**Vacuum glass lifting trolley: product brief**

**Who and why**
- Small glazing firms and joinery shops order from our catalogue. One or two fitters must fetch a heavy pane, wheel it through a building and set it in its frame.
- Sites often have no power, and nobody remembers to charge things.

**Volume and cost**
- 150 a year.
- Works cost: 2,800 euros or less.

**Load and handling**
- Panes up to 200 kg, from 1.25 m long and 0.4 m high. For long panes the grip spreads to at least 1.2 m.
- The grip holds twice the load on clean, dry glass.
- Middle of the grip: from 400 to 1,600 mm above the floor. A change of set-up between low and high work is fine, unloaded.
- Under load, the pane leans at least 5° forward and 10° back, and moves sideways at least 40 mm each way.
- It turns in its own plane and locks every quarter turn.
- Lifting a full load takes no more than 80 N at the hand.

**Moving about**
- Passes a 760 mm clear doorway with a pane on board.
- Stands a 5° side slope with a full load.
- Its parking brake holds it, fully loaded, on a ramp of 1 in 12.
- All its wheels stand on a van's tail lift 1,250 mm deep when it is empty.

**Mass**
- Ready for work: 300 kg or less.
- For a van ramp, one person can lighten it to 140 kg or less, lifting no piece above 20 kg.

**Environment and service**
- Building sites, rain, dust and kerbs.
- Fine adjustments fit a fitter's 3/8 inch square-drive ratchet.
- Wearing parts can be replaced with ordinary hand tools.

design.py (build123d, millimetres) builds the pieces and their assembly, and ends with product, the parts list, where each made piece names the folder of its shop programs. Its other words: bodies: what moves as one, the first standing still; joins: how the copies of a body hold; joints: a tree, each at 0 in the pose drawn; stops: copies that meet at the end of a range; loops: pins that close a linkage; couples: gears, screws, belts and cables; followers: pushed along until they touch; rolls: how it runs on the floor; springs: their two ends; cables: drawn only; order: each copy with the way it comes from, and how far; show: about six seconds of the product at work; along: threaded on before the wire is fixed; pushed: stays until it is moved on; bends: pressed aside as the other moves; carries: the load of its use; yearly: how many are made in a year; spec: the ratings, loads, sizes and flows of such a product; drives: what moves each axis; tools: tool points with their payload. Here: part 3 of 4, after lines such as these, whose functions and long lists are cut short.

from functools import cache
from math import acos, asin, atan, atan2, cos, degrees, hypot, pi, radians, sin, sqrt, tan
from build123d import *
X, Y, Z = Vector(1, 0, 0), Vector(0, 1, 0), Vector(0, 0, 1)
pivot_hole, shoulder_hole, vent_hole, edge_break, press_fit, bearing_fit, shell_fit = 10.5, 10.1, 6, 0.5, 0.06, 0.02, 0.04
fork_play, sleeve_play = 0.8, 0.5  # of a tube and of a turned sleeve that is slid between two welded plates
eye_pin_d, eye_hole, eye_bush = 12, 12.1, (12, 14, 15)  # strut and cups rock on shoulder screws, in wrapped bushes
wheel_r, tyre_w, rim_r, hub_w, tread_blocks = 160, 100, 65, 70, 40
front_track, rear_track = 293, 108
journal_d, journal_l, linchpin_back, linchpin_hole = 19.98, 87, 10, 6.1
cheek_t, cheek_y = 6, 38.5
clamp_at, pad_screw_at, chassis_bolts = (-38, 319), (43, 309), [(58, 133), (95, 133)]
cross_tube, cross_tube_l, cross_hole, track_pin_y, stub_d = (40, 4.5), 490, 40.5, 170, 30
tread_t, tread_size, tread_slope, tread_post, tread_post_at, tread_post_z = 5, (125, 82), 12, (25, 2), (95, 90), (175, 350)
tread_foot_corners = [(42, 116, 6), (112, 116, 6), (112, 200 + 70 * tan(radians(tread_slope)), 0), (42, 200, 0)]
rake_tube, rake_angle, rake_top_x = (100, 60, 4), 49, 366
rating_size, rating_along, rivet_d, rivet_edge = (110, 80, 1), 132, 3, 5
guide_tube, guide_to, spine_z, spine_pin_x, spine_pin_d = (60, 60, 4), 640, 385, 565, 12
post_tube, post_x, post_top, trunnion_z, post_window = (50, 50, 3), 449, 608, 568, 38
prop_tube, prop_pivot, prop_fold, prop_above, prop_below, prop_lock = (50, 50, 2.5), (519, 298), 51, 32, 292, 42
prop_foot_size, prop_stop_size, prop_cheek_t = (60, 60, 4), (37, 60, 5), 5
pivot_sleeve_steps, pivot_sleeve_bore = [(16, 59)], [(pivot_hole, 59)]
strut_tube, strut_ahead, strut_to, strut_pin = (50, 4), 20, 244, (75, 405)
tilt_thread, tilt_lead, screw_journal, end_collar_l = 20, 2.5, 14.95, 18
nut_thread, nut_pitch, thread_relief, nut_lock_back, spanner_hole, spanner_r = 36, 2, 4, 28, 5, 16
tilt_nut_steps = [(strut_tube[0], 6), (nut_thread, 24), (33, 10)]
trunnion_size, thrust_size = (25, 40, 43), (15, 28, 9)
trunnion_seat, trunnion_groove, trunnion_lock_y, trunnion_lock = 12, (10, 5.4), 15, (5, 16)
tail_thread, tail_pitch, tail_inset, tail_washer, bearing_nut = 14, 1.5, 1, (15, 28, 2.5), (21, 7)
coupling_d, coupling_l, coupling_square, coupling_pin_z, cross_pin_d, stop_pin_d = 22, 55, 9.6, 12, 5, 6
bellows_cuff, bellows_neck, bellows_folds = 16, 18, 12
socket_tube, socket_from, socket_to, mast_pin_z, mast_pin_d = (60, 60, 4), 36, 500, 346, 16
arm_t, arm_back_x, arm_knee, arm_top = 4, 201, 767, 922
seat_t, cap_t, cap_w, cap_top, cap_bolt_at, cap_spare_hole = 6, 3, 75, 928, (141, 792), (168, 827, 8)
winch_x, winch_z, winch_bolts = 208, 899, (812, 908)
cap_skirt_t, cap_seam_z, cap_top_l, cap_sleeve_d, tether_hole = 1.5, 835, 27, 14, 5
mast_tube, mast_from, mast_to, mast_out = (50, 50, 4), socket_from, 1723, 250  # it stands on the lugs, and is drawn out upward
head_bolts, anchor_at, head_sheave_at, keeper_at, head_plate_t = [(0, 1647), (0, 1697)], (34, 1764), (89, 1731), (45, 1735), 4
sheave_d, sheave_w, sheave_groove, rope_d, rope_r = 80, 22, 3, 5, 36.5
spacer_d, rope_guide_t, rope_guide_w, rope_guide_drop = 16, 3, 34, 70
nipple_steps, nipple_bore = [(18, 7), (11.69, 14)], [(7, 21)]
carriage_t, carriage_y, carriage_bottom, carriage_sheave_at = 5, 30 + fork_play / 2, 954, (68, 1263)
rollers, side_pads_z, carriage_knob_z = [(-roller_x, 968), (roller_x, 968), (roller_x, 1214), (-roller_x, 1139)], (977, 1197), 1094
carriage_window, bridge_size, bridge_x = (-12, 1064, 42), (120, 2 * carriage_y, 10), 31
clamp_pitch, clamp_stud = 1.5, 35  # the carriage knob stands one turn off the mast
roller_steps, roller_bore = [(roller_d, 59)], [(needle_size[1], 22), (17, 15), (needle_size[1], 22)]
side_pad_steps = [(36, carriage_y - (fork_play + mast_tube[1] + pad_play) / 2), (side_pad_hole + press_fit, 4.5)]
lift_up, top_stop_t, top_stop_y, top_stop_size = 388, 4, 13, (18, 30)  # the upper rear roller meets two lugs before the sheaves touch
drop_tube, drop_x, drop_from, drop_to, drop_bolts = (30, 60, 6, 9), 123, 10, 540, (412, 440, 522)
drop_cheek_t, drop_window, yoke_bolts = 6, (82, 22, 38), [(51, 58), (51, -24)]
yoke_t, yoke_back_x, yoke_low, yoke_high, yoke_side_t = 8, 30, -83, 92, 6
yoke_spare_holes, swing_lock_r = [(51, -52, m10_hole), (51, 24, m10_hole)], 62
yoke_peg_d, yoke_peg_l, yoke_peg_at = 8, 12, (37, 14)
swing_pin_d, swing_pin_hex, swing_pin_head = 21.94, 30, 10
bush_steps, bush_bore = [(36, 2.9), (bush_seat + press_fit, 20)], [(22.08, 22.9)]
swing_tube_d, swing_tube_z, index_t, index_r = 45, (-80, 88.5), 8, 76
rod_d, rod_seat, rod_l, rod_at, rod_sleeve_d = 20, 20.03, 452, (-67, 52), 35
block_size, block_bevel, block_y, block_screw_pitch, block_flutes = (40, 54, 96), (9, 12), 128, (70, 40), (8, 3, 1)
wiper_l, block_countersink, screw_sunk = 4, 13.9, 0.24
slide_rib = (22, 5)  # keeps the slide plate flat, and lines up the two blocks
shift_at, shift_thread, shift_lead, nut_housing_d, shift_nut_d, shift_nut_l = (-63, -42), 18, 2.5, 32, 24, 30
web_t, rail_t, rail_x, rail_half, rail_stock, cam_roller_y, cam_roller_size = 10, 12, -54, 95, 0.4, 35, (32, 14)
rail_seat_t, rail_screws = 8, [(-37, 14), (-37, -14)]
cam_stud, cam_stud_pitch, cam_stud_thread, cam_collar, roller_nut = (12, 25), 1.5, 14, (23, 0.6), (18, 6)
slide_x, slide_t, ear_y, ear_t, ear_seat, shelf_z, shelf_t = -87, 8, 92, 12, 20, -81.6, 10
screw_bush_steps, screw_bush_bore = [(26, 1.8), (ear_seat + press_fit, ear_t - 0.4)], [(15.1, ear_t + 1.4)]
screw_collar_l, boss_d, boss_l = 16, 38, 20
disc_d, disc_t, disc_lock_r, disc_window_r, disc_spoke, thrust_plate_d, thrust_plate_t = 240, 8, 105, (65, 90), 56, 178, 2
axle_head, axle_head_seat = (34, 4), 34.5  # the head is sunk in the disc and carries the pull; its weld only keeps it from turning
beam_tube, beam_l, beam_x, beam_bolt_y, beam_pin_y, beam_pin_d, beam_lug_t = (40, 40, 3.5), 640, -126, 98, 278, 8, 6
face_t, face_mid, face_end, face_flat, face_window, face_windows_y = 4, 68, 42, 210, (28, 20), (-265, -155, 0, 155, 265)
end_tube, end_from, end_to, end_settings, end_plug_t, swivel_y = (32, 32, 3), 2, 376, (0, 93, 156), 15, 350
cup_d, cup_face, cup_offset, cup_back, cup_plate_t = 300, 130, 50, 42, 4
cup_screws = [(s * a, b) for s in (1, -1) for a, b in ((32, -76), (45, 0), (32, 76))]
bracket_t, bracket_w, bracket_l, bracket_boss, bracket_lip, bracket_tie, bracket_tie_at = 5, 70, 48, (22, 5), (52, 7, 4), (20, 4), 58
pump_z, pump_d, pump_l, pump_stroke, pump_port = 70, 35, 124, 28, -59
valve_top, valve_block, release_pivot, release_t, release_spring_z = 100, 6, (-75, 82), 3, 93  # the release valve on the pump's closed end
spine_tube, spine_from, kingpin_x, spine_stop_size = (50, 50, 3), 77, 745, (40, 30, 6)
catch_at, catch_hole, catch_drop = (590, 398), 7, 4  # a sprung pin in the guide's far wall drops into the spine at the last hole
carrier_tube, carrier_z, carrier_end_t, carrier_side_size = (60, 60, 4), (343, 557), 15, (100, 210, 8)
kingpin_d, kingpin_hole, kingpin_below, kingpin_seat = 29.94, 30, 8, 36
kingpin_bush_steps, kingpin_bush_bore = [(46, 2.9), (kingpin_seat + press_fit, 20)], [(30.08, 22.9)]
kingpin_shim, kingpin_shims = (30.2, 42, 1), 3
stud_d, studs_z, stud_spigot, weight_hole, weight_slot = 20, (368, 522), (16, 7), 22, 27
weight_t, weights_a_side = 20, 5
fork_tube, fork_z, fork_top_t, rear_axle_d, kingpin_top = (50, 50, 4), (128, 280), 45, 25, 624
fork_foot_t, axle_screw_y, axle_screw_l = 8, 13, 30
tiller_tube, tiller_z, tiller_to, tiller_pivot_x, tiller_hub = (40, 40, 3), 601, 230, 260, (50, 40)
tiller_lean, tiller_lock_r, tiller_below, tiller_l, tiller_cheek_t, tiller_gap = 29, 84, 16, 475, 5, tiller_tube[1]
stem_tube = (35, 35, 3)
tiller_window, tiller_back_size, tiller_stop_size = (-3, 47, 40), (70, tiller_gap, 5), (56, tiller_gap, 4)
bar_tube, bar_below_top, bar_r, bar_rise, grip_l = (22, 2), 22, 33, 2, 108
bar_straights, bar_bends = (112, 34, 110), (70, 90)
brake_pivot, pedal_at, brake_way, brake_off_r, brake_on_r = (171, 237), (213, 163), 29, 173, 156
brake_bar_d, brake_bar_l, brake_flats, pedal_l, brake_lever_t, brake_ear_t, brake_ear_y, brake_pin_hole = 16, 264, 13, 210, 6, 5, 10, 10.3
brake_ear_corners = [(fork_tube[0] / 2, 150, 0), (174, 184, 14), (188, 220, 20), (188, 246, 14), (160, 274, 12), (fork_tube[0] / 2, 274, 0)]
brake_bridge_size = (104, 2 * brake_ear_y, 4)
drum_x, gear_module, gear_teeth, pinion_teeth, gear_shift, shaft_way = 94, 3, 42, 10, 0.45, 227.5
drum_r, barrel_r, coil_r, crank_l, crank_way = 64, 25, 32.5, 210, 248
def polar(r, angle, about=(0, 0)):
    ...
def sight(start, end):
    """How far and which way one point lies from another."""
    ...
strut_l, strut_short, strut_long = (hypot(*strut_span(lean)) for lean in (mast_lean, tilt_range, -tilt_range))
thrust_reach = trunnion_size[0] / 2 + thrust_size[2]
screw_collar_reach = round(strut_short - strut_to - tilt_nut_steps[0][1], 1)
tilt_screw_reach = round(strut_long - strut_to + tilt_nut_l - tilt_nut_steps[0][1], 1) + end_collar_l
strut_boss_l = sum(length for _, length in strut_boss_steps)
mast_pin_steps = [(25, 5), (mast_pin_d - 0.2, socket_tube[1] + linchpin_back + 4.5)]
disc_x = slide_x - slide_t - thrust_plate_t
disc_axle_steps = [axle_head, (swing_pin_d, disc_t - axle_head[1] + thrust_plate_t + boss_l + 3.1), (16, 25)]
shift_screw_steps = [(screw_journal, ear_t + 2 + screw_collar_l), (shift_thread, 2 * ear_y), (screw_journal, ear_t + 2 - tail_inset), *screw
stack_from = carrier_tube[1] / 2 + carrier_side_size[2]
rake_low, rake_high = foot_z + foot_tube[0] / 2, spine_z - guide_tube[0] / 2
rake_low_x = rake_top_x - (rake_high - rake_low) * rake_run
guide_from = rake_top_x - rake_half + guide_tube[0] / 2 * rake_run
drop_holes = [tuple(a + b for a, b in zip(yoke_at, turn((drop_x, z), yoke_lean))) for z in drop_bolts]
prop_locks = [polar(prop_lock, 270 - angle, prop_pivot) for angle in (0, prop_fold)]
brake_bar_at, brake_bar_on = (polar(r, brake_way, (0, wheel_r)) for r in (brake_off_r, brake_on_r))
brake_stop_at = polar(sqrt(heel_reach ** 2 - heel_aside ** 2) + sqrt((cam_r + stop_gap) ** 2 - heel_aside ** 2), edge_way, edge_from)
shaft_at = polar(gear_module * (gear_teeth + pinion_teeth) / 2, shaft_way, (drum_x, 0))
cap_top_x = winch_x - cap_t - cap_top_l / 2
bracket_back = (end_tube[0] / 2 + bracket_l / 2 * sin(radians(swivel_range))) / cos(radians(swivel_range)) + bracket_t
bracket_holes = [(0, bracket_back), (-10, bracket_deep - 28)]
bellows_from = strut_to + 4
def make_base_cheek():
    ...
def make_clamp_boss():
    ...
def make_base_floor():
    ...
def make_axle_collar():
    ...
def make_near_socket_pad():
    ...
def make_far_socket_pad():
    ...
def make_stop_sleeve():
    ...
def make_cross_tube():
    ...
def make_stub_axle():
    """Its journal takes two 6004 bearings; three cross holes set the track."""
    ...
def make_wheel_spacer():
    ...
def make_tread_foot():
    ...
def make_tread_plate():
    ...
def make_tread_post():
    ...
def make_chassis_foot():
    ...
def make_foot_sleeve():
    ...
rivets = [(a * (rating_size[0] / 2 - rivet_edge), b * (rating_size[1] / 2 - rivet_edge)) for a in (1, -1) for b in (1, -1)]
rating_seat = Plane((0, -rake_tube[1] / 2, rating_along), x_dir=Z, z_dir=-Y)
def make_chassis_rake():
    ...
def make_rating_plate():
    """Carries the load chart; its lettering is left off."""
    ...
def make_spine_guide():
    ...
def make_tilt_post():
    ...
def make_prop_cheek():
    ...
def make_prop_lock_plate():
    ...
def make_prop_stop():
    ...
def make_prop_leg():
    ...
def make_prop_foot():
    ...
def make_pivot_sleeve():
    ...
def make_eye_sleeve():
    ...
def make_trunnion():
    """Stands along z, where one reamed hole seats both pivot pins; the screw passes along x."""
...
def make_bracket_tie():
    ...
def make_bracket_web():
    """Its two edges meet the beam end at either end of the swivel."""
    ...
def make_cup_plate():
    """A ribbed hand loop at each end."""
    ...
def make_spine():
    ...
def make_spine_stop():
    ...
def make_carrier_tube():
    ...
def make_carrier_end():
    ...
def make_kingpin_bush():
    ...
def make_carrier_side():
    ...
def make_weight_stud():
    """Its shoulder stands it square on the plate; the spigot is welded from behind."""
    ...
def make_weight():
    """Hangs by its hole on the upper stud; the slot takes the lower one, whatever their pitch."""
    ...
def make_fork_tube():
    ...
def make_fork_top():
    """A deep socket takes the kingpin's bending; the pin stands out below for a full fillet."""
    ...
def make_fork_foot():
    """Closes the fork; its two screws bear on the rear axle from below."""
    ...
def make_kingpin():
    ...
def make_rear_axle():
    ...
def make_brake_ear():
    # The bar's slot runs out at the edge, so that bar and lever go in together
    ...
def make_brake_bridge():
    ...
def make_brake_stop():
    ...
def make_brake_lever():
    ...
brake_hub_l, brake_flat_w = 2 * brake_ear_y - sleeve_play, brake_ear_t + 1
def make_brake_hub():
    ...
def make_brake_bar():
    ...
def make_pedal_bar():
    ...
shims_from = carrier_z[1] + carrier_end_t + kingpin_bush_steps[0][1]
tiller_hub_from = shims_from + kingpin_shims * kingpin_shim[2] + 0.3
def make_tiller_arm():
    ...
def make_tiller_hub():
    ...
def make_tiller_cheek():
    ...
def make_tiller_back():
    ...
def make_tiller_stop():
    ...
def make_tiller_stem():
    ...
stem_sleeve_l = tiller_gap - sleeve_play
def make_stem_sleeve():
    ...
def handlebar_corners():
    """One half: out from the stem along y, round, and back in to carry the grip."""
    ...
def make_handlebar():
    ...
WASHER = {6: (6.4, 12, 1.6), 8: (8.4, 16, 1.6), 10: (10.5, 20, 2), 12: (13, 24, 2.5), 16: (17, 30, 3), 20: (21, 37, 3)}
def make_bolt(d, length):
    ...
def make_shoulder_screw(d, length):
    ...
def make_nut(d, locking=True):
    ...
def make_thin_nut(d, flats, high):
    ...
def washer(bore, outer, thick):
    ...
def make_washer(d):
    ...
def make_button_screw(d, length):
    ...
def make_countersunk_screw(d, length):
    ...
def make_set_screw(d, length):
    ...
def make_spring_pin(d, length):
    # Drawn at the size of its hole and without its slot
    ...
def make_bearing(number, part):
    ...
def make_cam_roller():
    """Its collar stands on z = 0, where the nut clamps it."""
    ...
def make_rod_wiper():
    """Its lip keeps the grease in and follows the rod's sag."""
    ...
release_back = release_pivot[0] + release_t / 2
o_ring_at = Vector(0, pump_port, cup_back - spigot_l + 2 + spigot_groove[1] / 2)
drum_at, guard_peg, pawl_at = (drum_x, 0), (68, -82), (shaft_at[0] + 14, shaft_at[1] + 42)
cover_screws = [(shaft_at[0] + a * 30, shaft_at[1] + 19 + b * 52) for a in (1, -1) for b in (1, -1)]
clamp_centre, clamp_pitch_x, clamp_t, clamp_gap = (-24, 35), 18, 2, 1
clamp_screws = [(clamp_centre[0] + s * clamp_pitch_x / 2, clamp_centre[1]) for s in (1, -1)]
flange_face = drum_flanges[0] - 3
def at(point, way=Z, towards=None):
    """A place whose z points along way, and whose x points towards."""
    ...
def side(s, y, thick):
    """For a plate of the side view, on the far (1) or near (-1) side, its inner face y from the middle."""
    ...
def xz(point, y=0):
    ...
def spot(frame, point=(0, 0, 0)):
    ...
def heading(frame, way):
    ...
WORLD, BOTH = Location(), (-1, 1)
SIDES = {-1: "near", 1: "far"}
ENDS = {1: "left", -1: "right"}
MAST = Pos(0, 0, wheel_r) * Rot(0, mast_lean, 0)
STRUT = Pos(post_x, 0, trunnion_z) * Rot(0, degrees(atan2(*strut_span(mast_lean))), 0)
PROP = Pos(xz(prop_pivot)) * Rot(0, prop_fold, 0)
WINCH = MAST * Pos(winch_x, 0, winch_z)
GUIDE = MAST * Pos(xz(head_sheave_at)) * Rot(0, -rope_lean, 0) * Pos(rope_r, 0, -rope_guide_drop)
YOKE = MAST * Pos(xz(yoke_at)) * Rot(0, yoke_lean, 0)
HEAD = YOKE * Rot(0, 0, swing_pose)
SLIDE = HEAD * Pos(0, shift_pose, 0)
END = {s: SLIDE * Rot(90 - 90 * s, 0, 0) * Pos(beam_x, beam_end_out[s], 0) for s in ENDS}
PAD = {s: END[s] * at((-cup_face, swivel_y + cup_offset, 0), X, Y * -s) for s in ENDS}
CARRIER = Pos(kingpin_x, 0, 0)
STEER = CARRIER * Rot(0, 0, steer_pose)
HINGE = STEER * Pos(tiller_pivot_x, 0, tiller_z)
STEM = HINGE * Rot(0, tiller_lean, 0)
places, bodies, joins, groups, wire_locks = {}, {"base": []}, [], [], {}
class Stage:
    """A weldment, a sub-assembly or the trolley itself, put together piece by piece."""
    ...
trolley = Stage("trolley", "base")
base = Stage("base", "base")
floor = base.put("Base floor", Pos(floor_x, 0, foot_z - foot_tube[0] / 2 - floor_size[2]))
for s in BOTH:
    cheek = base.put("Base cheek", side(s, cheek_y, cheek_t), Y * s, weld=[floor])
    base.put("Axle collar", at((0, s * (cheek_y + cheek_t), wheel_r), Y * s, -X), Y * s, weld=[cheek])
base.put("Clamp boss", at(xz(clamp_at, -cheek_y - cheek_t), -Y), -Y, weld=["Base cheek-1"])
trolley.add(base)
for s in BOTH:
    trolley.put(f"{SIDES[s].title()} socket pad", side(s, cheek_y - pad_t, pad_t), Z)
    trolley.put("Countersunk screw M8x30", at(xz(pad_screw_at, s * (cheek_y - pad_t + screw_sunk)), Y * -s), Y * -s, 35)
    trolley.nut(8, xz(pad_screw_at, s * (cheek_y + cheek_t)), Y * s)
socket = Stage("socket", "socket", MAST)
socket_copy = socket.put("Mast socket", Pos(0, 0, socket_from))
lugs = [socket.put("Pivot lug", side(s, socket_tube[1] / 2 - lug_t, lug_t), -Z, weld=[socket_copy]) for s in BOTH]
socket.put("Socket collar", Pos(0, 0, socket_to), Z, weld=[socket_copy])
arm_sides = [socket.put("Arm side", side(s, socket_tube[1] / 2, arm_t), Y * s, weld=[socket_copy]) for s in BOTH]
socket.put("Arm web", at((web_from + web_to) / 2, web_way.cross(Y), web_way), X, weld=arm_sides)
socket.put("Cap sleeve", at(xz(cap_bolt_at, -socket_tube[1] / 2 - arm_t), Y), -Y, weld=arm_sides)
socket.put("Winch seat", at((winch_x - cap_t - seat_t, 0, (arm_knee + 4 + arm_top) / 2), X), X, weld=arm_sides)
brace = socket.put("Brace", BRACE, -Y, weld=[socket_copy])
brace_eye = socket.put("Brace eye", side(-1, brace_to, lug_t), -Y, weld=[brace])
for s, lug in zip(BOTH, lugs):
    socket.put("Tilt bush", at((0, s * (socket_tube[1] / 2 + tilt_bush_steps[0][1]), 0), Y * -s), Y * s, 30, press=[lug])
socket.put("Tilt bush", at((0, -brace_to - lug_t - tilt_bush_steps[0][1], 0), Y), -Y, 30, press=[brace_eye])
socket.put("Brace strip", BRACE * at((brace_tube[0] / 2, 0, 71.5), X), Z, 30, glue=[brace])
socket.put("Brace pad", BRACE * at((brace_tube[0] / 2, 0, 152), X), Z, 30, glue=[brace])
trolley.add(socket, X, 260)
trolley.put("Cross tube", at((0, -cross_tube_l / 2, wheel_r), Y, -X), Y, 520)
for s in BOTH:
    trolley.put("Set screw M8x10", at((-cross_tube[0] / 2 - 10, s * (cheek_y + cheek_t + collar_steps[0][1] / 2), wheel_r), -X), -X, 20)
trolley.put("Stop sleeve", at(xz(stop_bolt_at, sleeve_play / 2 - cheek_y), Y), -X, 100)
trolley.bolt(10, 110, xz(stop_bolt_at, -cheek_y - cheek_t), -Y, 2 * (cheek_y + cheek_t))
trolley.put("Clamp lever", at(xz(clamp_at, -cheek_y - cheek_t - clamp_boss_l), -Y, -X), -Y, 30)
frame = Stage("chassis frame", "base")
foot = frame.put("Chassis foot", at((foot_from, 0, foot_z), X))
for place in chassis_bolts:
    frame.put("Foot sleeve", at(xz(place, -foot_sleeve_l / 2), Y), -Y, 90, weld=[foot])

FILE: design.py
RAKE = Pos(rake_low_x, 0, rake_low) * Rot(0, -rake_angle, 0) * at((0, 0, 0), X)
rake = frame.put("Chassis rake", RAKE, Z, weld=[foot])
guide = frame.put("Spine guide", at((guide_from, 0, spine_z), X), Z, weld=[rake])
post = frame.put("Tilt post", Pos(post_x, 0, spine_z + guide_tube[0] / 2), Z, weld=[guide])
for s, piece in zip(BOTH, ("Prop cheek", "Prop lock plate")):
    frame.put(piece, side(s, guide_tube[1] / 2, prop_cheek_t), Y * s, weld=[guide])
frame.put("Prop stop", at((prop_pivot[0] - prop_tube[0] / 2 - prop_stop_size[2], 0, rake_high - prop_stop_size[0] / 2), X), -Z, weld=[guide])
prop = Stage("prop", "prop", PROP)
leg = prop.put("Prop leg", Pos(0, 0, -prop_below))
prop.put("Prop foot", Pos(0, 0, -prop_below - prop_foot_size[2]), -Z, weld=[leg])
pivot_half = pivot_sleeve_steps[0][1] / 2
prop.put("Prop sleeve", at((0, -pivot_half, 0), Y), -Y, weld=[leg])
prop.put("Prop plug", Pos(0, 0, prop_above), Z, 20, press=[leg])
chassis = Stage("chassis", "base")
chassis.add(frame)
chassis.put("Rating plate", RAKE * rating_seat.location, Y, 20)
for place in rivets:
    chassis.put("Plate rivet", RAKE * rating_seat.location * Pos(*place, rating_size[2]), Y, 15, press=[rake])
chassis.add(prop, (1, 0, -1), 200)
prop_face = guide_tube[1] / 2 + prop_cheek_t
chassis.bolt(10, 90, xz(prop_pivot, -prop_face), -Y, 2 * prop_face)
chassis.put("Prop pin", at(xz(prop_locks[1], prop_face), Y), Y, 30, "prop pin")

# Tilt screw and strut
chassis.on("trunnion", STRUT)
chassis.put("Trunnion", at((0, -trunnion_size[2] / 2, 0), Y, Z), heading(STRUT.inverse(), Z), 80)
for s in BOTH:
    chassis.put("Trunnion cap", at((0, s * trunnion_cap_y, 0), Y * -s), Y * s, 25)
    chassis.put("Set screw M5x16", at((-trunnion_groove[0] / 2 - trunnion_lock[1], s * trunnion_lock_y, 0), -X), -X, 45)
    chassis.put("Thrust bearing", at((0, 0, s * trunnion_size[0] / 2), Z * s), Z * s, 30)
chassis.on("tilt screw")
chassis.put("Thrust collar", Pos(0, 0, -screw_collar_reach), -Z, 50)
tilt_screw = chassis.put("Tilt screw", Pos(0, 0, -tilt_screw_reach), -Z, 130)
chassis.drive_end(tilt_screw, Z * thrust_reach, Z, X)
STRUT_PIN = STRUT * Pos(0, 0, -strut_l)
chassis.on("strut", STRUT_PIN)
chassis.put("Bellows", Pos(0, 0, bellows_from), -Z, 280, "trunnion")
cuff = chassis.put("Bellows cuff", Pos(0, 0, bellows_from - bellows_cuff), together=True)  # one moulding with the folds
chassis.put("Hose clip", Pos(0, 0, bellows_from - bellows_cuff + 3), -Z, 130, clamp=[cuff])
chassis.put("Tilt nut", at((0, 0, strut_to + tilt_nut_steps[0][1]), -Z), -Z, 140)
chassis.on("tilt screw", STRUT)
end_collar = chassis.put("End collar", Pos(0, 0, -tilt_screw_reach), -Z, 30)
chassis.put("Spring pin 6x28", at((-thrust_size[1] / 2, 0, end_collar_l / 2 - tilt_screw_reach), X), -X, 35, press=[tilt_screw, end_collar])
strut = Stage("strut", "strut", STRUT_PIN)
strut_copy = strut.put("Strut tube", Pos(0, 0, -strut_ahead))
strut_boss = strut.put("Strut boss", Pos(0, 0, strut_to - strut_boss_l), Z, 30, weld=[strut_copy])
strut.eye("Strut sleeve", (0, 0, 0), Y, strut_copy)
joins.append([cuff, strut_boss, "press"])
chassis.on("strut", STRUT_PIN)
chassis.add(strut, -Z, 160)
chassis.put("Set screw M6x8", at((0, tilt_nut_steps[2][0] / 2 + 8, strut_to - nut_lock_back), Y), Y, 20)
chassis.on("base", WORLD)
chassis.put("Post plug", Pos(post_x, 0, post_top), Z, 20, press=[post])
trolley.add(chassis, X, 320)
tread = Stage("tread", "base")
tread_foot = tread.put("Tread foot", side(1, cheek_y + cheek_t, tread_t))
tread_plate = tread.put("Tread plate", Pos(xz(tread_foot_corners[3], cheek_y + cheek_t)) * Rot(0, -tread_slope, 0), Z, weld=[tread_foot])
tread_copy = tread.put("Tread post", Pos(*tread_post_at, tread_post_z[0]), Z, weld=[tread_plate])
tread.put("Tread plug", Pos(*tread_post_at, tread_post_z[1]), Z, 20, press=[tread_copy])
trolley.add(tread, Y, 120)
for place in chassis_bolts:
    trolley.bolt(12, 120, xz(place, -cheek_y - cheek_t), -Y, 2 * (cheek_y + cheek_t) + tread_t)
trolley.on("socket", MAST)
arm_face = socket_tube[1] / 2 + arm_t
trolley.put("Strut shim", at(xz(strut_pin, -arm_face), -Y), -Y, 20)
trolley.shoulder_screw(eye_pin_d, 70, xz(strut_pin, -arm_face - 2), -Y)

# Stub axles and front wheels
for s in BOTH:
    trolley.on(f"{SIDES[s]} stub", WORLD)
    stub = trolley.put("Stub axle", at((0, 0, wheel_r), Y * s, -X), Y * s, 260)
    trolley.wire_lock_pin("Lock pin", at((-cross_tube[0] / 2, s * track_pin_y, wheel_r), -X, -Z), -X, f"{SIDES[s]} track pin")
    trolley.wheel(f"{SIDES[s]} front wheel", (0, s * front_track, wheel_r), Y * s, stub)

# Rear half: carrier, fork, brake and tiller
carrier = Stage("carrier", "carrier", CARRIER)
column = carrier.put("Carrier tube", Pos(0, 0, carrier_z[0]))
carrier_ends = [carrier.put("Carrier end", Pos(0, 0, carrier_z[0] - carrier_end_t), -Z, weld=[column]),
                carrier.put("Carrier end", Pos(0, 0, carrier_z[1]), Z, weld=[column])]
spine = carrier.put("Spine", at((spine_from - kingpin_x, 0, spine_z), X), -X, weld=[column])
carrier.put("Spine stop", Pos(guide_to - kingpin_x + spine_stop_size[0] / 2, 0, spine_z + spine_tube[0] / 2), Z, weld=[spine])
studs = {}
for s in BOTH:
    rack = Stage(f"{SIDES[s]} weight rack", "carrier", CARRIER)
    rack_plate = rack.put("Carrier side", Pos(0, 0, sum(carrier_z) / 2) * side(s, carrier_tube[1] / 2, carrier_side_size[2]))
    studs[s] = [rack.put("Weight stud", at((0, s * (stack_from - stud_spigot[1]), z), Y * s), Y * s, 30, weld=[rack_plate]) for z in studs_z]
    joins.append([rack_plate, column, "weld"])
    carrier.add(rack, Y * s, 80)
for s, end, z in zip(BOTH, carrier_ends, carrier_z):
    carrier.put("Kingpin bush", at((0, 0, z + s * (carrier_end_t + kingpin_bush_steps[0][1])), Z * -s), Z * s, 30, press=[end])
fork = Stage("fork", "steering", STEER)
fork_copy = fork.put("Fork tube", Pos(0, 0, fork_z[0]))
crown = Stage("fork crown", "steering", STEER)
fork_top = crown.put("Fork top", Pos(0, 0, fork_z[1]))
crown.put("Kingpin", Pos(0, 0, fork_z[1] - kingpin_below), Z, 70, weld=[fork_top])
joins.append([fork_top, fork_copy, "weld"])
fork.add(crown, Z, 60)
fork.put("Fork foot", Pos(0, 0, fork_z[0] - fork_foot_t), -Z, 20, weld=[fork_copy])
rear_axle = fork.put("Rear axle", at((0, hub_w / 2 - rear_track - journal_l, wheel_r), Y), -Y, 220, weld=[fork_copy])
brake_ears = [fork.put("Brake ear", side(s, brake_ear_y, brake_ear_t), X, weld=[fork_copy]) for s in BOTH]
fork.put("Brake bridge", Pos((fork_tube[0] + brake_bridge_size[0]) / 2, 0, brake_ear_corners[-1][1] - brake_bridge_size[2]), Z, 20, weld=brake_ears)
fork.put("Brake stop", at(xz(brake_stop_at, -brake_ear_y - brake_ear_t), Y), -Y, 35, weld=brake_ears)
for s in BOTH:
    fork.put("Button screw M8x30", at((0, s * axle_screw_y, wheel_r - rear_axle_d / 2 - axle_screw_l), -Z), -Z, 35)
brake = Stage("brake lever", "brake", STEER)
lever = brake.put("Brake lever", side(1, -brake_lever_t / 2, brake_lever_t))
brake.put("Brake hub", at(xz(brake_pivot, -brake_hub_l / 2), Y), -Y, 30, weld=[lever])
brake.put("Pedal bar", at(xz(pedal_at, -pedal_l / 2), Y), -Y, 140, weld=[lever])
brake_slot = xz(polar(1, brake_way))
brake.put("Brake bar", at(xz(brake_bar_at, -brake_bar_l / 2), Y, brake_slot), -Y, 140, "brake bar")
arm = Stage("tiller arm", "steering", STEER)
hub = arm.put("Tiller hub", Pos(0, 0, tiller_hub_from))
arm_copy = arm.put("Tiller arm", at((tiller_hub[0] / 2, 0, tiller_z), X), X, weld=[hub])
arm.on("steering", HINGE)
arm.put("Tiller stop", Pos(-(stem_tube[0] + tiller_stop_size[0]) / 2, 0, tiller_tube[0] / 2), Z, weld=[arm_copy])
tiller_cheeks = [arm.put("Tiller cheek", side(s, tiller_gap / 2, tiller_cheek_t), Y * s, weld=[arm_copy]) for s in BOTH]
arm.put("Tiller back", Rot(0, tiller_lean, 0) * at((stem_tube[0] / 2, 0, 22 + tiller_back_size[0] / 2), X), X, weld=tiller_cheeks)
tiller = Stage("tiller", "tiller", STEM)
stem = tiller.put("Tiller stem", Pos(0, 0, -tiller_below))
tiller.put("Stem sleeve", at((0, -stem_sleeve_l / 2, 0), Y), -Y, 50, weld=[stem])

HANDLEBAR = {s: Pos(0, 0, tiller_l - bar_below_top) * Rot(0, -tiller_lean - bar_rise, 0) * Rot(90 - 90 * s, 0, 0) * Pos(0, stem_tube[1] / 2, 0) for s in BOTH}
bars = [tiller.put("Handlebar", HANDLEBAR[s], Y * s, weld=[stem]) for s in BOTH]
tiller.put("Stem plug", Pos(0, 0, tiller_l), Z, 20, press=[stem])
grip_way = Vector(polar(1, 90 - sum(bar_bends)))
for s, bar in zip(BOTH, bars):
    tiller.on("tiller", STEM * HANDLEBAR[s])
    tiller.put("Grip", at(Vector(handlebar_corners()[-1]) - grip_way * grip_l, grip_way, Z), grip_way, grip_l + 2, press=[bar])
rear = Stage("rear half", "steering", STEER)
rear.add(carrier)
rear.add(fork, -Z, 320)
for k in range(kingpin_shims):
    rear.put("Kingpin shim", Pos(0, 0, shims_from + k * kingpin_shim[2]), Z, 60)
rear.add(arm, Z, 80)
rear.bolt(8, 55, (0, -tiller_tube[1] / 2, tiller_z), -Y, tiller_tube[1])
rear.add(brake, brake_slot, 100)
rear.shoulder_screw(10, 30, xz(brake_pivot, brake_ear_y + brake_ear_t), Y)
for s in BOTH:
    rear.wheel(f"{SIDES[s]} rear wheel", (0, s * rear_track, wheel_r), Y * s, rear_axle)
rear.on("steering", STEM)
rear.add(tiller, Z, 160)
tiller_face = tiller_gap / 2 + tiller_cheek_t
rear.bolt(10, 70, (0, tiller_face, 0), Y, 2 * tiller_face)
rear.put("Tiller pin", at((0, tiller_face, tiller_lock_r), Y), Y, 65, "tiller pin")
trolley.on("carrier", WORLD)
trolley.add(rear, X, 620)
trolley.wire_lock_pin("Spine pin", at((spine_pin_x, -guide_tube[1] / 2, spine_z), -Y, Vector(-0.28, 0, 0.96)), -Y, "spine pin")
CATCH = at(xz(catch_at, guide_tube[1] / 2), Y)
trolley.put("Spine catch", CATCH, Y, 20, "base")
trolley.put("Spine catch pin", CATCH, body="spine catch", together=True)

# Mast and carriage; the carriage goes on over the mast's foot
upright = Stage("mast", "mast", MAST)
mast = upright.put("Mast", Pos(0, 0, mast_from))
for place in head_bolts:
    upright.put("Mast sleeve", at(xz(place, -mast_tube[1] / 2), Y), -Y, 60, weld=[mast])
for s in BOTH:
    upright.put("Top stop", side(s, top_stop_y, top_stop_t), X, 30, weld=[mast])
carriage = Stage("carriage", "carriage", MAST)
bridge = carriage.put("Carriage bridge", at((bridge_x, 0, carriage_knob_z + 30 - bridge_size[0] / 2), X))
carriage_plates = [carriage.put("Carriage plate", side(s, carriage_y, carriage_t), Y * s, weld=[bridge]) for s in BOTH]
for s, carriage_plate in zip(BOTH, carriage_plates):
    for z in side_pads_z:
        carriage.put("Side pad", at((0, s * (carriage_y - side_pad_steps[0][1]), z), Y * s), Y * -s, 15, press=[carriage_plate])
carriage_face = carriage_y + carriage_t
for k, place in enumerate(rollers, 1):
    roller = Stage(f"roller {k}", f"roller {k}", MAST * at(xz(place), Y))
    roller_copy = roller.put("Roller", Pos(0, 0, -roller_steps[0][1] / 2))
    for s in BOTH:
        roller.put("Needle bearing", at(Z * s * roller_bore[1][1] / 2, Z * s), Z * s, 30, press=[roller_copy])
    roller.put("Roller sleeve", Pos(0, 0, -carriage_axle_l / 2), Z, 70, "carriage")
    carriage.add(roller, X * place[0], 80)
    carriage.bolt(10, 90, xz(place, -carriage_face), -Y, 2 * carriage_face)
carriage.sheave("carriage sheave", carriage_sheave_at, "Carriage spacer", carriage_spacer_l, (1, 0, 1), "Carriage axle")
drop = Stage("drop arm", "carriage", YOKE)
drop_copy = drop.put("Drop arm", Pos(drop_x, 0, drop_from))
for s in BOTH:
    drop.put("Drop cheek", side(s, drop_tube[1] / 2, drop_cheek_t), Y * s, weld=[drop_copy])
drop.put("Drop arm plug", Pos(drop_x, 0, drop_to), Z, 20, press=[drop_copy])
carriage.add(drop, -X, 80)
for place in (carriage_sheave_at, *drop_holes):
    carriage.bolt(10, 90, xz(place, -carriage_face), -Y, 2 * carriage_face)
carriage.put("Carriage knob", at((mast_tube[0] / 2 + clamp_pitch + clamp_stud, 0, carriage_knob_z), X), X, 30, "carriage knob")
upright.add(carriage, -Z, 1300)
trolley.on("mast", MAST)
trolley.add(upright, Z, 490)
mast_pin_from = socket_tube[1] / 2 + mast_pin_steps[0][1]
trolley.on("mast pin", Pos(spot(MAST, Z * mast_pin_z)))
trolley.put("Mast pin", at(Y * mast_pin_from, -Y, Z), Y, 90)
trolley.linchpin(Y * (socket_tube[1] / 2 - mast_pin_steps[1][1] + linchpin_back), -Y, mast_pin_steps[1][0], "mast linchpin", -X)
trolley.on("mast", MAST)

# Mast head, winch and rope guard
trolley.put("Mast plug", Pos(0, 0, mast_to), Z, 20, press=[mast])
for s in BOTH:
    trolley.put("Head plate", side(s, mast_tube[1] / 2, head_plate_t), Y * s)
head_face = mast_tube[1] / 2 + head_plate_t
trolley.put("Anchor sleeve", at(xz(anchor_at, -mast_tube[1] / 2), Y), Z)
for place in (*head_bolts, anchor_at):
    trolley.bolt(10, 80, xz(place, head_face), Y, 2 * head_face)
trolley.bolt(6, 70, xz(keeper_at, -head_face), -Y, 2 * head_face)  # keeps the rope in the head sheave's groove
rope_guide = Stage("rope guide", "mast", GUIDE)
guide_copy = rope_guide.put("Guide web", WORLD)
for s in BOTH:
    rope_guide.put("Guide side", side(s, guide_y, rope_guide_t), Y * s, weld=[guide_copy])
nipple = rope_guide.put("Guard nipple", at((0, 0, 0), -Z), -Z, weld=[guide_copy])
rope_guide.sheave("head sheave", (-rope_r, rope_guide_drop), "Head spacer", head_spacer_l, Z)
rope_guide.put("Head axle", at((-rope_r, -head_axle_l / 2, rope_guide_drop), Y), -Y, 60)
trolley.add(rope_guide, X, 150)
trolley.bolt(10, 80, xz(head_sheave_at, head_face), Y, 2 * head_face)
trolley.on("mast", GUIDE)
guard = Stage("rope guard", "mast", GUIDE * at((0, 0, -nipple_steps[0][1]), -Z))
guard_copy = guard.put("Rope guard", WORLD, press=[nipple])
guard.put("Guard clip", WORLD, -Z, 20, clamp=[guard_copy])
trolley.add(guard, -Z, 20)
trolley.on("socket", MAST)
cap = Stage("arm cap", "socket", MAST)
cap_back = cap.put("Cap back", at((winch_x, 0, (cap_top + arm_knee) / 2), -X))
cap_sides = [cap.put("Cap side", side(s, cap_w / 2 - cap_t, cap_t), Y * s, weld=[cap_back]) for s in BOTH]
cap.put("Cap top", Pos(cap_top_x, 0, cap_top - cap_t), Z, 20, weld=cap_sides)
for s, cap_side in zip(BOTH, cap_sides):
    cap.put("Cap skirt", side(s, cap_w / 2, cap_skirt_t), Y * s, 20, weld=[cap_side])
trolley.add(cap, X, 120)
trolley.on("socket", WINCH)
DRUM, SHAFT = Pos(xz(drum_at)), at(xz(shaft_at), Y, xz(polar(1, shaft_way)))
CRANK = at(xz(shaft_at), Y, xz(polar(1, crank_way)))
trolley.put("Winch frame", WORLD, X, 150)
for piece, place, body in [("Winch gear guard", WORLD, "socket"), ("Winch brake cover", WORLD, "socket"),
                           ("Winch ratchet", Pos(xz(shaft_at)) * side(1, 52.5, 5), "socket"), ("Winch drum", DRUM, "drum"),
                           ("Winch drum sleeve", DRUM * at(Y * -39.9, Y), "socket"), ("Winch rope clamp", DRUM, "drum"),
                           ("Winch pinion shaft", SHAFT, "crank"),
                           *[("Winch friction disc", SHAFT * Pos(0, 0, y), "crank") for y in (50, 57.5)],
                           ("Winch crank", CRANK, "crank"), ("Winch crank grip", CRANK * Pos(crank_l, 0, 98), "crank")]:
    trolley.put(piece, place, body=body, together=True)
joins.append(["Winch gear guard-1", "Winch frame-1", "press"])
for place in cover_screws:
    trolley.put("Button screw M4x6", at(xz(place, 46.5), Y), Y, 25)
trolley.put("Rope coil", DRUM, body="drum", how={"in_place": "wound"}, linked=["Winch drum-1"])
for place in clamp_screws:
    trolley.put("Button screw M5x8", DRUM * at(xz(place, flange_face - clamp_gap - clamp_t), -Y), -Y, 25, "drum")
trolley.put("Lock nut M12", CRANK * Pos(0, 0, 79), Y, 26, "crank")
trolley.bolt(10, 110, xz(drum_at, 44), Y, 88)
for s, z in zip(BOTH, winch_bolts):
    trolley.put("Bolt M10x30", at((-cap_t - seat_t, 0, z - winch_z), -X), -X, 140)
    for piece, x in (("Washer M10", 4), ("Lock nut M10", 6)):
        trolley.put(piece, at((x, 0, z - winch_z), X), how={"path": [[v * far for v in heading(WINCH, way)] for way, far in ((X, 18), (Z * s, 90))]})
trolley.on("socket", MAST)
trolley.bolt(8, 90, xz(cap_bolt_at, -cap_w / 2 - cap_skirt_t), -Y, cap_w + 2 * cap_skirt_t)

# Swing yoke
yoke = Stage("yoke", "carriage", YOKE)
yoke_back = yoke.put("Yoke back", at((yoke_back_x, 0, (yoke_low + yoke_high) / 2), X))
yoke_sides = [yoke.put("Yoke side", side(s, yoke_gap / 2, yoke_side_t), Y * s, weld=[yoke_back]) for s in BOTH]
yoke.put("Yoke bottom", Pos(0, 0, yoke_low - yoke_t), -Z, weld=[yoke_back, *yoke_sides])
yoke_top = yoke.put("Yoke top", Pos(0, 0, yoke_high), Z, weld=[yoke_back, *yoke_sides])
yoke.put("Swing barrel", Pos(-swing_lock_r, 0, yoke_high + yoke_t), Z, weld=[yoke_top])
yoke.put("Yoke peg", Pos(*yoke_peg_at, yoke_high + yoke_t), Z, 20, weld=[yoke_top])
for place in yoke_bolts:
    yoke.put("Yoke sleeve", at(xz(place, -yoke_gap / 2 - yoke_side_t), Y), -Y, 70, weld=yoke_sides)
trolley.on("carriage", YOKE)
trolley.add(yoke, -X, 80)
drop_face = drop_tube[1] / 2 + drop_cheek_t
for place in yoke_bolts:
    trolley.bolt(10, 90, xz(place, -drop_face), -Y, 2 * drop_face)

# Swing head with guide rod
head = Stage("swing head", "head", HEAD)
swing_tube = head.put("Swing tube", Pos(0, 0, swing_tube_z[0]))
rail_seat = head.put("Rail seat", Pos(0, 0, swing_tube_z[0] + rail_t), -Z, 40, weld=[swing_tube])
head_web = head.put("Head web", side(1, -web_t / 2, web_t), -X, weld=[swing_tube, rail_seat])
rod_lock = xz(polar(1, sight(rod_at, (-swing_lock_r, swing_tube_z[1] - index_t / 2))[1]))
head.put("Rod sleeve", at(xz(rod_at, -rod_sleeve_l / 2), Y, rod_lock), -X, weld=[head_web])
housing = head.put("Nut housing", at(xz(shift_at, -shift_nut_l / 2), Y), -X, weld=[head_web])
head.put("Index plate", Pos(0, 0, swing_tube_z[1] - index_t), Z, 40, weld=[swing_tube, head_web])
for s, z in zip(BOTH, swing_tube_z):
    head.put("Bush", at((0, 0, z + s * bush_steps[0][1]), Z * -s), Z * s, 30, press=[swing_tube])
head.put("Shift nut", at(xz(shift_at, -shift_nut_l / 2), Y), Y, 50, press=[housing])
head.put("Rail", Pos(0, 0, swing_tube_z[0]), -Z, 40)
for place in rail_screws:
    head.put("Countersunk screw M8x20", at((*place, swing_tube_z[0] + screw_sunk), -Z), -Z, 25)
trolley.add(head, -Y, 150)
trolley.put("Swing pin", at((0, 0, yoke_high + yoke_t + swing_pin_head), -Z), Z, 230)
trolley.nut(16, (0, 0, yoke_low - yoke_t), -Z)
swing_lock_tip = Vector(-swing_lock_r, 0, swing_tube_z[1] - index_t + 1)
trolley.plunger("swing plunger", swing_lock_tip, Z, "Swing knob")

# Slide with rotation disc
slide = Stage("slide", "slide", SLIDE)
slide_plate = slide.put("Slide plate", at((slide_x - slide_t, 0, 0), X, Y))
boss = slide.put("Disc boss", at((slide_x - slide_t, 0, 0), X), X, weld=[slide_plate])
slide.put("Disc barrel", at((slide_x, disc_lock_r, 0), X), X, weld=[slide_plate])
slide.put("Roller shelf", Pos(0, 0, shelf_z - shelf_t), X, weld=[slide_plate])
slide.put("Slide rib", Pos(slide_x + slide_rib[0] / 2, 0, rod_at[1] - block_size[1] / 2 - slide_rib[1]), X, weld=[slide_plate])
ears = [slide.put("Screw ear", side(s, ear_y, ear_t), X, weld=[slide_plate]) for s in BOTH]
boss_back = slide_x - slide_t + boss_l + bush_steps[0][1]
slide.put("Bush", at((boss_back, 0, 0), -X), X, 30, press=[boss])
for s in BOTH:
    slide.put("Cam roller", Pos(cam_roller_x, s * cam_roller_y, shelf_z), Z, 30)
    slide.put("Washer M12", at((cam_roller_x, s * cam_roller_y, shelf_z - shelf_t), -Z), -Z, 20)
    slide.put("Roller nut", at((cam_roller_x, s * cam_roller_y, shelf_z - shelf_t - WASHER[12][2]), -Z), -Z, 20)
for s in BOTH:
    block = Stage(f"{ENDS[s]} slide block", "slide", SLIDE * at(xz(rod_at, s * (block_y - block_size[2] / 2)), Y * s, X))
    block_copy = block.put(f"{ENDS[s].title()} slide block", WORLD)
    block.put("Slide bush", Pos(0, 0, edge_break), -Z, 40, press=[block_copy])
    block.put("Rod wiper", Pos(0, 0, block_size[2] - wiper_l), Z, 20, press=[block_copy])
    block.put("Grease nipple", at((0, -s * block_size[1] / 2, nipple_z), Y * -s), Y * -s, 20)
    slide.add(block, X, 60)
for y, z in block_screws:
    slide.put("Countersunk screw M6x20", at((slide_x - slide_t + screw_sunk, y, z), -X), -X, 25)
slide.put("Thrust plate", at((disc_x, 0, 0), X), -X, 30)
rotor = Stage("rotation disc", "beam", SLIDE)
disc_copy = rotor.put("Rotation disc", at((disc_x - disc_t, 0, 0), X, Y))
rotor.put("Disc axle", at((disc_x - disc_t, 0, 0), X), -X, weld=[disc_copy])
lug_z = (beam_tube[1] + fork_play) / 2
for z in (lug_z, -lug_z - beam_lug_t):
    rotor.put("Beam lug", Pos(0, 0, z), -X, weld=[disc_copy])
slide.add(rotor, -X, 80)
slide.nut(16, (disc_x - disc_t + axle_head[1] + disc_axle_steps[1][1], 0, 0), X, "beam")
disc_lock_tip = Vector(disc_x - disc_t + 0.5, disc_lock_r, 0)
slide.plunger("disc plunger", disc_lock_tip, X, "Ball knob")
trolley.on("slide", SLIDE)
trolley.add(slide, -X, 150)
trolley.on("head", HEAD)
trolley.put("Guide rod", at(xz(rod_at, -rod_l / 2), Y), Y, rod_l)
trolley.put("Set screw M8x10", at(xz(rod_at) + rod_lock * (rod_d / 2 + 10), rod_lock, Y), rod_lock, 35)
trolley.on("slide", SLIDE)
screw_from = -ear_y - shift_screw_steps[0][1]
shift_screw = trolley.put("Shift screw", at(xz(shift_at, screw_from), Y, Z), Y, 240, "shift screw")
for s, ear in zip(BOTH, ears):
    trolley.put("Screw bush", at(xz(shift_at, s * (ear_y + ear_t + screw_bush_steps[0][1])), Y * -s), Y * s, 50, press=[ear])
trolley.on("shift screw")
screw_collar = trolley.put("Screw collar", at(xz(shift_at, screw_from), Y, Z), -Y, 45)
trolley.put("Spring pin 5x22", Pos(shift_at[0], screw_from + screw_collar_l / 2, shift_at[1] - coupling_d / 2), -Z, 30, press=[shift_screw, screw_collar])
trolley.drive_end(shift_screw, xz(shift_at, ear_y + ear_t + 2), Y, Z)

# Beam, beam ends and cups
beam = Stage("beam", "beam", SLIDE)
beam_copy = beam.put("Beam", at((beam_x, -beam_l / 2, 0), Y))
beam.put("Beam face", at((beam_x - beam_tube[0] / 2 - face_t, 0, 0), X, Y), -X, weld=[beam_copy])
trolley.on("beam")
trolley.add(beam, -X, 80)
beam_bolts = {s: trolley.bolt(10, 70, (beam_x, s * beam_bolt_y, lug_z + beam_lug_t), Z, 2 * (lug_z + beam_lug_t)) for s in BOTH}
for s, name in ENDS.items():
    end = Stage(f"{name} beam end", f"{name} beam end", END[s])
    end_copy = end.put("Beam end", at((0, end_from, 0), Y))
    end.put("End plug", at((0, end_to, 0), Y), Y, weld=[end_copy])
    end.eye("Swivel sleeve", (0, swivel_y, 0), Z, end_copy)
    trolley.on(f"{name} beam end", SLIDE)
    trolley.add(end, Y * s, 340)
    trolley.wire_lock_pin("Lock pin", at((beam_x, s * beam_pin_y, beam_tube[1] / 2), Z), Z, f"{name} beam pin")
    cup = Stage(f"{name} cup", f"{name} cup", END[s] * at((bracket_back, swivel_y, 0), -X, Y))
    bracket = cup.put("Bracket web", WORLD)
    bracket_sides = [cup.put("Bracket side", side(t, bracket_w / 2 - bracket_t, bracket_t), Y * t, weld=[bracket]) for t in BOTH]
    cup.put("Bracket tie", Pos((bracket_tie[0] - bracket_l) / 2, 0, bracket_tie_at), Z, 80, weld=bracket_sides)
    for t, bracket_side in zip(BOTH, bracket_sides):
        cup.put("Bracket lip", at((bracket_l / 2 - bracket_lip[2] - 1, t * (bracket_w + bracket_lip[1]) / 2, 40), X), Y * t, 20, weld=[bracket_side])
        for place in bracket_holes:
            cup.put("Bracket boss", at(xz(place, t * bracket_w / 2), Y * t), Y * t, 20, weld=[bracket_side])
    cup.on(f"{name} cup", END[s])
    cup.put("Cup plate", at((cup_back - cup_face, swivel_y + cup_offset, 0), X, Y), -X, weld=bracket_sides)
    cup.on(f"{name} cup", PAD[s])
    pad = cup.put("Cup pad", WORLD, -Z)
    pump = Stage(f"{name} pump", f"{name} cup", PAD[s])
    pump.put("Pump body", WORLD)
    pump.put("Pump valve", at((0, 8 - pump_l / 2, pump_z), Y), together=True)
    pump.put("Pump plunger", at((0, 9.5 - pump_l / 2 + pump_stroke, pump_z), Y), body=f"{name} pump", together=True)
    pump.put("Release lever", WORLD, body=f"{name} release", together=True)
    pump.put("Release seal", at((0, release_back, pump_z), Y), body=f"{name} release", together=True)
    pump.put("Release spring", at((0, release_back, release_spring_z), Y), together=True)
    pump.put("Pump O-ring", Pos(o_ring_at), -Z, 15)
    cup.add(pump, Z, 160)
    for a, b in cup_screws:
        cup.put(f"Button screw M6x{20 if b else 16}", Pos(a, b, cup_back + cup_plate_t + 5 * bool(b)), Z, 22)
    cover = cup.put("Cup cover", WORLD, how={"in_place": "tied"})
    cup.put("Drawcord", WORLD, how={"in_place": "tied"}, tie=[pad], sew=[cover])
    trolley.on(f"{name} cup", END[s])
    trolley.add(cup, Y, 200)
    trolley.shoulder_screw(eye_pin_d, 80, (0, swivel_y, s * (bracket_w / 2 + bracket_boss[1])), Z * s)
    trolley.put("Eye bolt", at((0, end_to + end_plug_t, 0), Y), Y, 150, f"{name} beam end")

# Ballast
trolley.on("carrier", CARRIER)
for s in BOTH:
    for k in range(weights_a_side):
        trolley.put("Weight", side(s, stack_from + k * weight_t, weight_t), Y * s, 130, rests=[studs[s][-1]])
    for z in studs_z:
        trolley.put("Knob washer", at((0, s * (stack_from + weights_a_side * weight_t), z), Y * s), Y * s, 20)
        trolley.put("Weight knob", at((0, s * (stack_from + weights_a_side * weight_t + 3), z), Y * s), Y * s, 40)


def copies(piece, shape):
    return [place * shape for place in places[piece]]


if __name__ == "__main__":
    assembly = Compound(children=[
        *copies("Base floor", make_base_floor()),  # Base floor
        *copies("Base cheek", make_base_cheek()),  # Base cheek
        *copies("Axle collar", make_axle_collar()),  # Axle collar
        *copies("Clamp boss", make_clamp_boss()),  # Clamp boss
        *copies("Near socket pad", make_near_socket_pad()),  # Near socket pad
        *copies("Far socket pad", make_far_socket_pad()),  # Far socket pad
        *copies("Stop sleeve", make_stop_sleeve()),  # Stop sleeve
        *copies("Cross tube", make_cross_tube()),  # Cross tube
        *copies("Stub axle", make_stub_axle()),  # Stub axle
        *copies("Wheel spacer", make_wheel_spacer()),  # Wheel spacer
        *copies("Tread foot", make_tread_foot()),  # Tread foot
        *copies("Tread plate", make_tread_plate()),  # Tread plate
        *copies("Tread post", make_tread_post()),  # Tread post
        *copies("Chassis foot", make_chassis_foot()),  # Chassis foot
        *copies("Foot sleeve", make_foot_sleeve()),  # Foot sleeve
        *copies("Chassis rake", make_chassis_rake()),  # Chassis rake
        *copies("Rating plate", make_rating_plate()),  # Rating plate
        *copies("Spine guide", make_spine_guide()),  # Spine guide
        *copies("Tilt post", make_tilt_post()),  # Tilt post
        *copies("Prop cheek", make_prop_cheek()),  # Prop cheek
        *copies("Prop lock plate", make_prop_lock_plate()),  # Prop lock plate
        *copies("Prop stop", make_prop_stop()),  # Prop stop
        *copies("Prop leg", make_prop_leg()),  # Prop leg
        *copies("Prop foot", make_prop_foot()),  # Prop foot
        *copies("Prop sleeve", make_pivot_sleeve()),  # Prop sleeve
        *copies("Trunnion", make_trunnion()),  # Trunnion
        *copies("Trunnion cap", make_trunnion_cap()),  # Trunnion cap
        *copies("Tilt screw", make_tilt_screw()),  # Tilt screw

        *copies("Thrust collar", make_thrust_collar()),  # Thrust collar
        *copies("End collar", make_end_collar()),  # End collar
        *copies("Drive coupling", make_drive_coupling()),  # Drive coupling
        *copies("Strut tube", make_strut_tube()),  # Strut tube
        *copies("Strut boss", make_strut_boss()),  # Strut boss
        *copies("Strut sleeve", make_eye_sleeve()),  # Strut sleeve
        *copies("Tilt nut", make_tilt_nut()),  # Tilt nut
        *copies("Mast socket", make_mast_socket()),  # Mast socket
        *copies("Pivot lug", make_pivot_lug()),  # Pivot lug
        *copies("Tilt bush", make_tilt_bush()),  # Tilt bush
        *copies("Socket collar", make_socket_collar()),  # Socket collar
        *copies("Brace", make_brace()),  # Brace
        *copies("Brace eye", make_brace_eye()),  # Brace eye
        *copies("Brace strip", make_brace_strip()),  # Brace strip
        *copies("Brace pad", make_brace_pad()),  # Brace pad
        *copies("Arm side", make_arm_side()),  # Arm side
        *copies("Arm web", make_arm_web()),  # Arm web
        *copies("Winch seat", make_winch_seat()),  # Winch seat
        *copies("Cap side", make_cap_side()),  # Cap side
        *copies("Cap back", make_cap_back()),  # Cap back
        *copies("Cap top", make_cap_top()),  # Cap top
        *copies("Cap skirt", make_cap_skirt()),  # Cap skirt
        *copies("Cap sleeve", make_cap_sleeve()),  # Cap sleeve
        *copies("Mast", make_mast()),  # Mast
        *copies("Mast sleeve", make_mast_sleeve()),  # Mast sleeve
        *copies("Top stop", make_top_stop()),  # Top stop
        *copies("Mast pin", make_mast_pin()),  # Mast pin
        *copies("Head plate", make_head_plate()),  # Head plate
        *copies("Anchor sleeve", make_mast_sleeve()),  # Anchor sleeve
        *copies("Sheave", make_sheave()),  # Sheave
        *copies("Head axle", make_head_axle()),  # Head axle
        *copies("Carriage axle", make_carriage_axle()),  # Carriage axle
        *copies("Head spacer", make_head_spacer()),  # Head spacer
        *copies("Carriage spacer", make_carriage_spacer()),  # Carriage spacer
        *copies("Guide side", make_guide_side()),  # Guide side
        *copies("Guide web", make_guide_web()),  # Guide web
        *copies("Guard nipple", make_guard_nipple()),  # Guard nipple
        *copies("Rope guard", make_rope_guard()),  # Rope guard
        *copies("Carriage plate", make_carriage_plate()),  # Carriage plate
        *copies("Carriage bridge", make_carriage_bridge()),  # Carriage bridge
        *copies("Roller", make_roller()),  # Roller
        *copies("Roller sleeve", make_roller_sleeve()),  # Roller sleeve
        *copies("Side pad", make_side_pad()),  # Side pad
        *copies("Drop arm", make_drop_arm()),  # Drop arm
        *copies("Drop cheek", make_drop_cheek()),  # Drop cheek
        *copies("Yoke side", make_yoke_side()),  # Yoke side
        *copies("Yoke back", make_yoke_back()),  # Yoke back
        *copies("Yoke top", make_yoke_top()),  # Yoke top
        *copies("Yoke bottom", make_yoke_bottom()),  # Yoke bottom
        *copies("Yoke sleeve", make_yoke_sleeve()),  # Yoke sleeve
        *copies("Yoke peg", make_yoke_peg()),  # Yoke peg
        *copies("Swing pin", make_swing_pin()),  # Swing pin
        *copies("Bush", make_bush()),  # Bush
        *copies("Swing barrel", make_swing_barrel()),  # Swing barrel
        *copies("Disc barrel", make_disc_barrel()),  # Disc barrel
        *copies("Plunger", make_plunger()),  # Plunger
        *copies("Plunger spring", make_plunger_spring()),  # Plunger spring
        *copies("Swing tube", make_swing_tube()),  # Swing tube
        *copies("Index plate", make_index_plate()),  # Index plate
        *copies("Head web", make_head_web()),  # Head web
        *copies("Rod sleeve", make_rod_sleeve()),  # Rod sleeve
        *copies("Guide rod", make_guide_rod()),  # Guide rod
        *copies("Nut housing", make_nut_housing()),  # Nut housing
        *copies("Shift nut", make_shift_nut()),  # Shift nut
        *copies("Rail seat", make_rail_seat()),  # Rail seat
        *copies("Rail", make_rail()),  # Rail
        *copies("Slide plate", make_slide_plate()),  # Slide plate
        *copies("Slide rib", make_slide_rib()),  # Slide rib
        *copies("Left slide block", make_left_slide_block()),  # Left slide block
        *copies("Right slide block", make_right_slide_block()),  # Right slide block
        *copies("Slide bush", make_slide_bush()),  # Slide bush
        *copies("Disc boss", make_disc_boss()),  # Disc boss
        *copies("Screw ear", make_screw_ear()),  # Screw ear
        *copies("Roller shelf", make_roller_shelf()),  # Roller shelf
        *copies("Shift screw", make_shift_screw()),  # Shift screw
        *copies("Screw bush", make_screw_bush()),  # Screw bush
        *copies("Screw collar", make_screw_collar()),  # Screw collar
        *copies("Thrust plate", make_thrust_plate()),  # Thrust plate
        *copies("Rotation disc", make_rotation_disc()),  # Rotation disc
        *copies("Disc axle", make_disc_axle()),  # Disc axle
        *copies("Beam lug", make_beam_lug()),  # Beam lug
        *copies("Beam", make_beam()),  # Beam
        *copies("Beam face", make_beam_face()),  # Beam face
        *copies("Beam end", make_beam_end()),  # Beam end
        *copies("End plug", make_end_plug()),  # End plug
        *copies("Swivel sleeve", make_eye_sleeve()),  # Swivel sleeve
        *copies("Bracket side", make_bracket_side()),  # Bracket side
        *copies("Bracket web", make_bracket_web()),  # Bracket web
        *copies("Bracket tie", make_bracket_tie()),  # Bracket tie
        *copies("Bracket lip", make_bracket_lip()),  # Bracket lip
        *copies("Bracket boss", make_bracket_boss()),  # Bracket boss
        *copies("Cup plate", make_cup_plate()),  # Cup plate
        *copies("Spine", make_spine()),  # Spine
        *copies("Spine stop", make_spine_stop()),  # Spine stop
        *copies("Carrier tube", make_carrier_tube()),  # Carrier tube
        *copies("Carrier end", make_carrier_end()),  # Carrier end
        *copies("Kingpin bush", make_kingpin_bush()),  # Kingpin bush
        *copies("Carrier side", make_carrier_side()),  # Carrier side
        *copies("Weight stud", make_weight_stud()),  # Weight stud
        *copies("Weight", make_weight()),  # Weight
        *copies("Fork tube", make_fork_tube()),  # Fork tube
        *copies("Fork top", make_fork_top()),  # Fork top
        *copies("Fork foot", make_fork_foot()),  # Fork foot
        *copies("Kingpin", make_kingpin()),  # Kingpin
        *copies("Rear axle", make_rear_axle()),  # Rear axle
        *copies("Brake ear", make_brake_ear()),  # Brake ear
        *copies("Brake bridge", make_brake_bridge()),  # Brake bridge
        *copies("Brake stop", make_brake_stop()),  # Brake stop
        *copies("Brake lever", make_brake_lever()),  # Brake lever
        *copies("Brake bar", make_brake_bar()),  # Brake bar
        *copies("Brake hub", make_brake_hub()),  # Brake hub
        *copies("Pedal bar", make_pedal_bar()),  # Pedal bar
        *copies("Tiller arm", make_tiller_arm()),  # Tiller arm
        *copies("Tiller hub", make_tiller_hub()),  # Tiller hub
        *copies("Tiller cheek", make_tiller_cheek()),  # Tiller cheek
        *copies("Tiller back", make_tiller_back()),  # Tiller back
        *copies("Tiller stop", make_tiller_stop()),  # Tiller stop
        *copies("Tiller stem", make_tiller_stem()),  # Tiller stem
        *copies("Stem sleeve", make_stem_sleeve()),  # Stem sleeve
        *copies("Handlebar", make_handlebar()),  # Handlebar
        *copies("Bolt M6x70", make_bolt(6, 70)),  # Bolt M6x70
        *copies("Bolt M8x55", make_bolt(8, 55)),  # Bolt M8x55
        *copies("Bolt M8x90", make_bolt(8, 90)),  # Bolt M8x90
        *copies("Bolt M10x30", make_bolt(10, 30)),  # Bolt M10x30
        *copies("Bolt M10x70", make_bolt(10, 70)),  # Bolt M10x70
        *copies("Bolt M10x80", make_bolt(10, 80)),  # Bolt M10x80
        *copies("Bolt M10x90", make_bolt(10, 90)),  # Bolt M10x90
        *copies("Bolt M10x110", make_bolt(10, 110)),  # Bolt M10x110
        *copies("Bolt M12x120", make_bolt(12, 120)),  # Bolt M12x120
        *copies("Shoulder screw 10x30", make_shoulder_screw(10, 30)),  # Shoulder screw 10x30
        *copies("Shoulder screw 12x70", make_shoulder_screw(12, 70)),  # Shoulder screw 12x70
        *copies("Shoulder screw 12x80", make_shoulder_screw(12, 80)),  # Shoulder screw 12x80
        *copies("Lock nut M6", make_nut(6)),  # Lock nut M6
        *copies("Lock nut M8", make_nut(8)),  # Lock nut M8
        *copies("Lock nut M10", make_nut(10)),  # Lock nut M10
        *copies("Lock nut M12", make_nut(12)),  # Lock nut M12
        *copies("Lock nut M16", make_nut(16)),  # Lock nut M16
        *copies("Washer M6", make_washer(6)),  # Washer M6
        *copies("Washer M8", make_washer(8)),  # Washer M8
        *copies("Washer M10", make_washer(10)),  # Washer M10
        *copies("Washer M12", make_washer(12)),  # Washer M12
        *copies("Washer M14", washer(*tail_washer)),  # Washer M14
        *copies("Washer M16", make_washer(16)),  # Washer M16
        *copies("Nut M8", make_nut(8, False)),  # Nut M8
        *copies("Bearing nut", make_thin_nut(tail_thread, *bearing_nut)),  # Bearing nut
        *copies("Roller nut", make_thin_nut(cam_stud[0], *roller_nut)),  # Roller nut
        *copies("Kingpin shim", washer(*kingpin_shim)),  # Kingpin shim
        *copies("Axle washer", washer(20.2, 26, 3)),  # Axle washer
        *copies("Strut shim", washer(12.1, 18, 2)),  # Strut shim
        *copies("Knob washer", washer(13, 37, 3)),  # Knob washer
        *copies("Button screw M4x6", make_button_screw(4, 6)),  # Button screw M4x6
        *copies("Button screw M5x8", make_button_screw(5, 8)),  # Button screw M5x8
        *copies("Button screw M6x16", make_button_screw(6, 16)),  # Button screw M6x16
        *copies("Button screw M6x20", make_button_screw(6, 20)),  # Button screw M6x20
        *copies("Button screw M8x30", make_button_screw(8, axle_screw_l)),  # Button screw M8x30
        *copies("Countersunk screw M6x20", make_countersunk_screw(6, 20)),  # Countersunk screw M6x20
        *copies("Countersunk screw M8x20", make_countersunk_screw(8, 20)),  # Countersunk screw M8x20
        *copies("Countersunk screw M8x30", make_countersunk_screw(8, 30)),  # Countersunk screw M8x30
        *copies("Set screw M5x16", make_set_screw(*trunnion_lock)),  # Set screw M5x16
        *copies("Set screw M6x8", make_set_screw(6, 8)),  # Set screw M6x8
        *copies("Set screw M8x10", make_set_screw(8, 10)),  # Set screw M8x10
        *copies("Spring pin 5x22", make_spring_pin(cross_pin_d, 22)),  # Spring pin 5x22
        *copies("Spring pin 6x28", make_spring_pin(stop_pin_d, 28)),  # Spring pin 6x28
        *copies("Bearing 6004 inner ring", make_bearing(6004, "inner")),  # Bearing 6004 inner ring
        *copies("Bearing 6004 outer ring", make_bearing(6004, "outer")),  # Bearing 6004 outer ring
        *copies("Bearing 6002 inner ring", make_bearing(6002, "inner")),  # Bearing 6002 inner ring
        *copies("Bearing 6002 outer ring", make_bearing(6002, "outer")),  # Bearing 6002 outer ring
        *copies("Cam roller", make_cam_roller()),  # Cam roller
        *copies("Rod wiper", make_rod_wiper()),  # Rod wiper
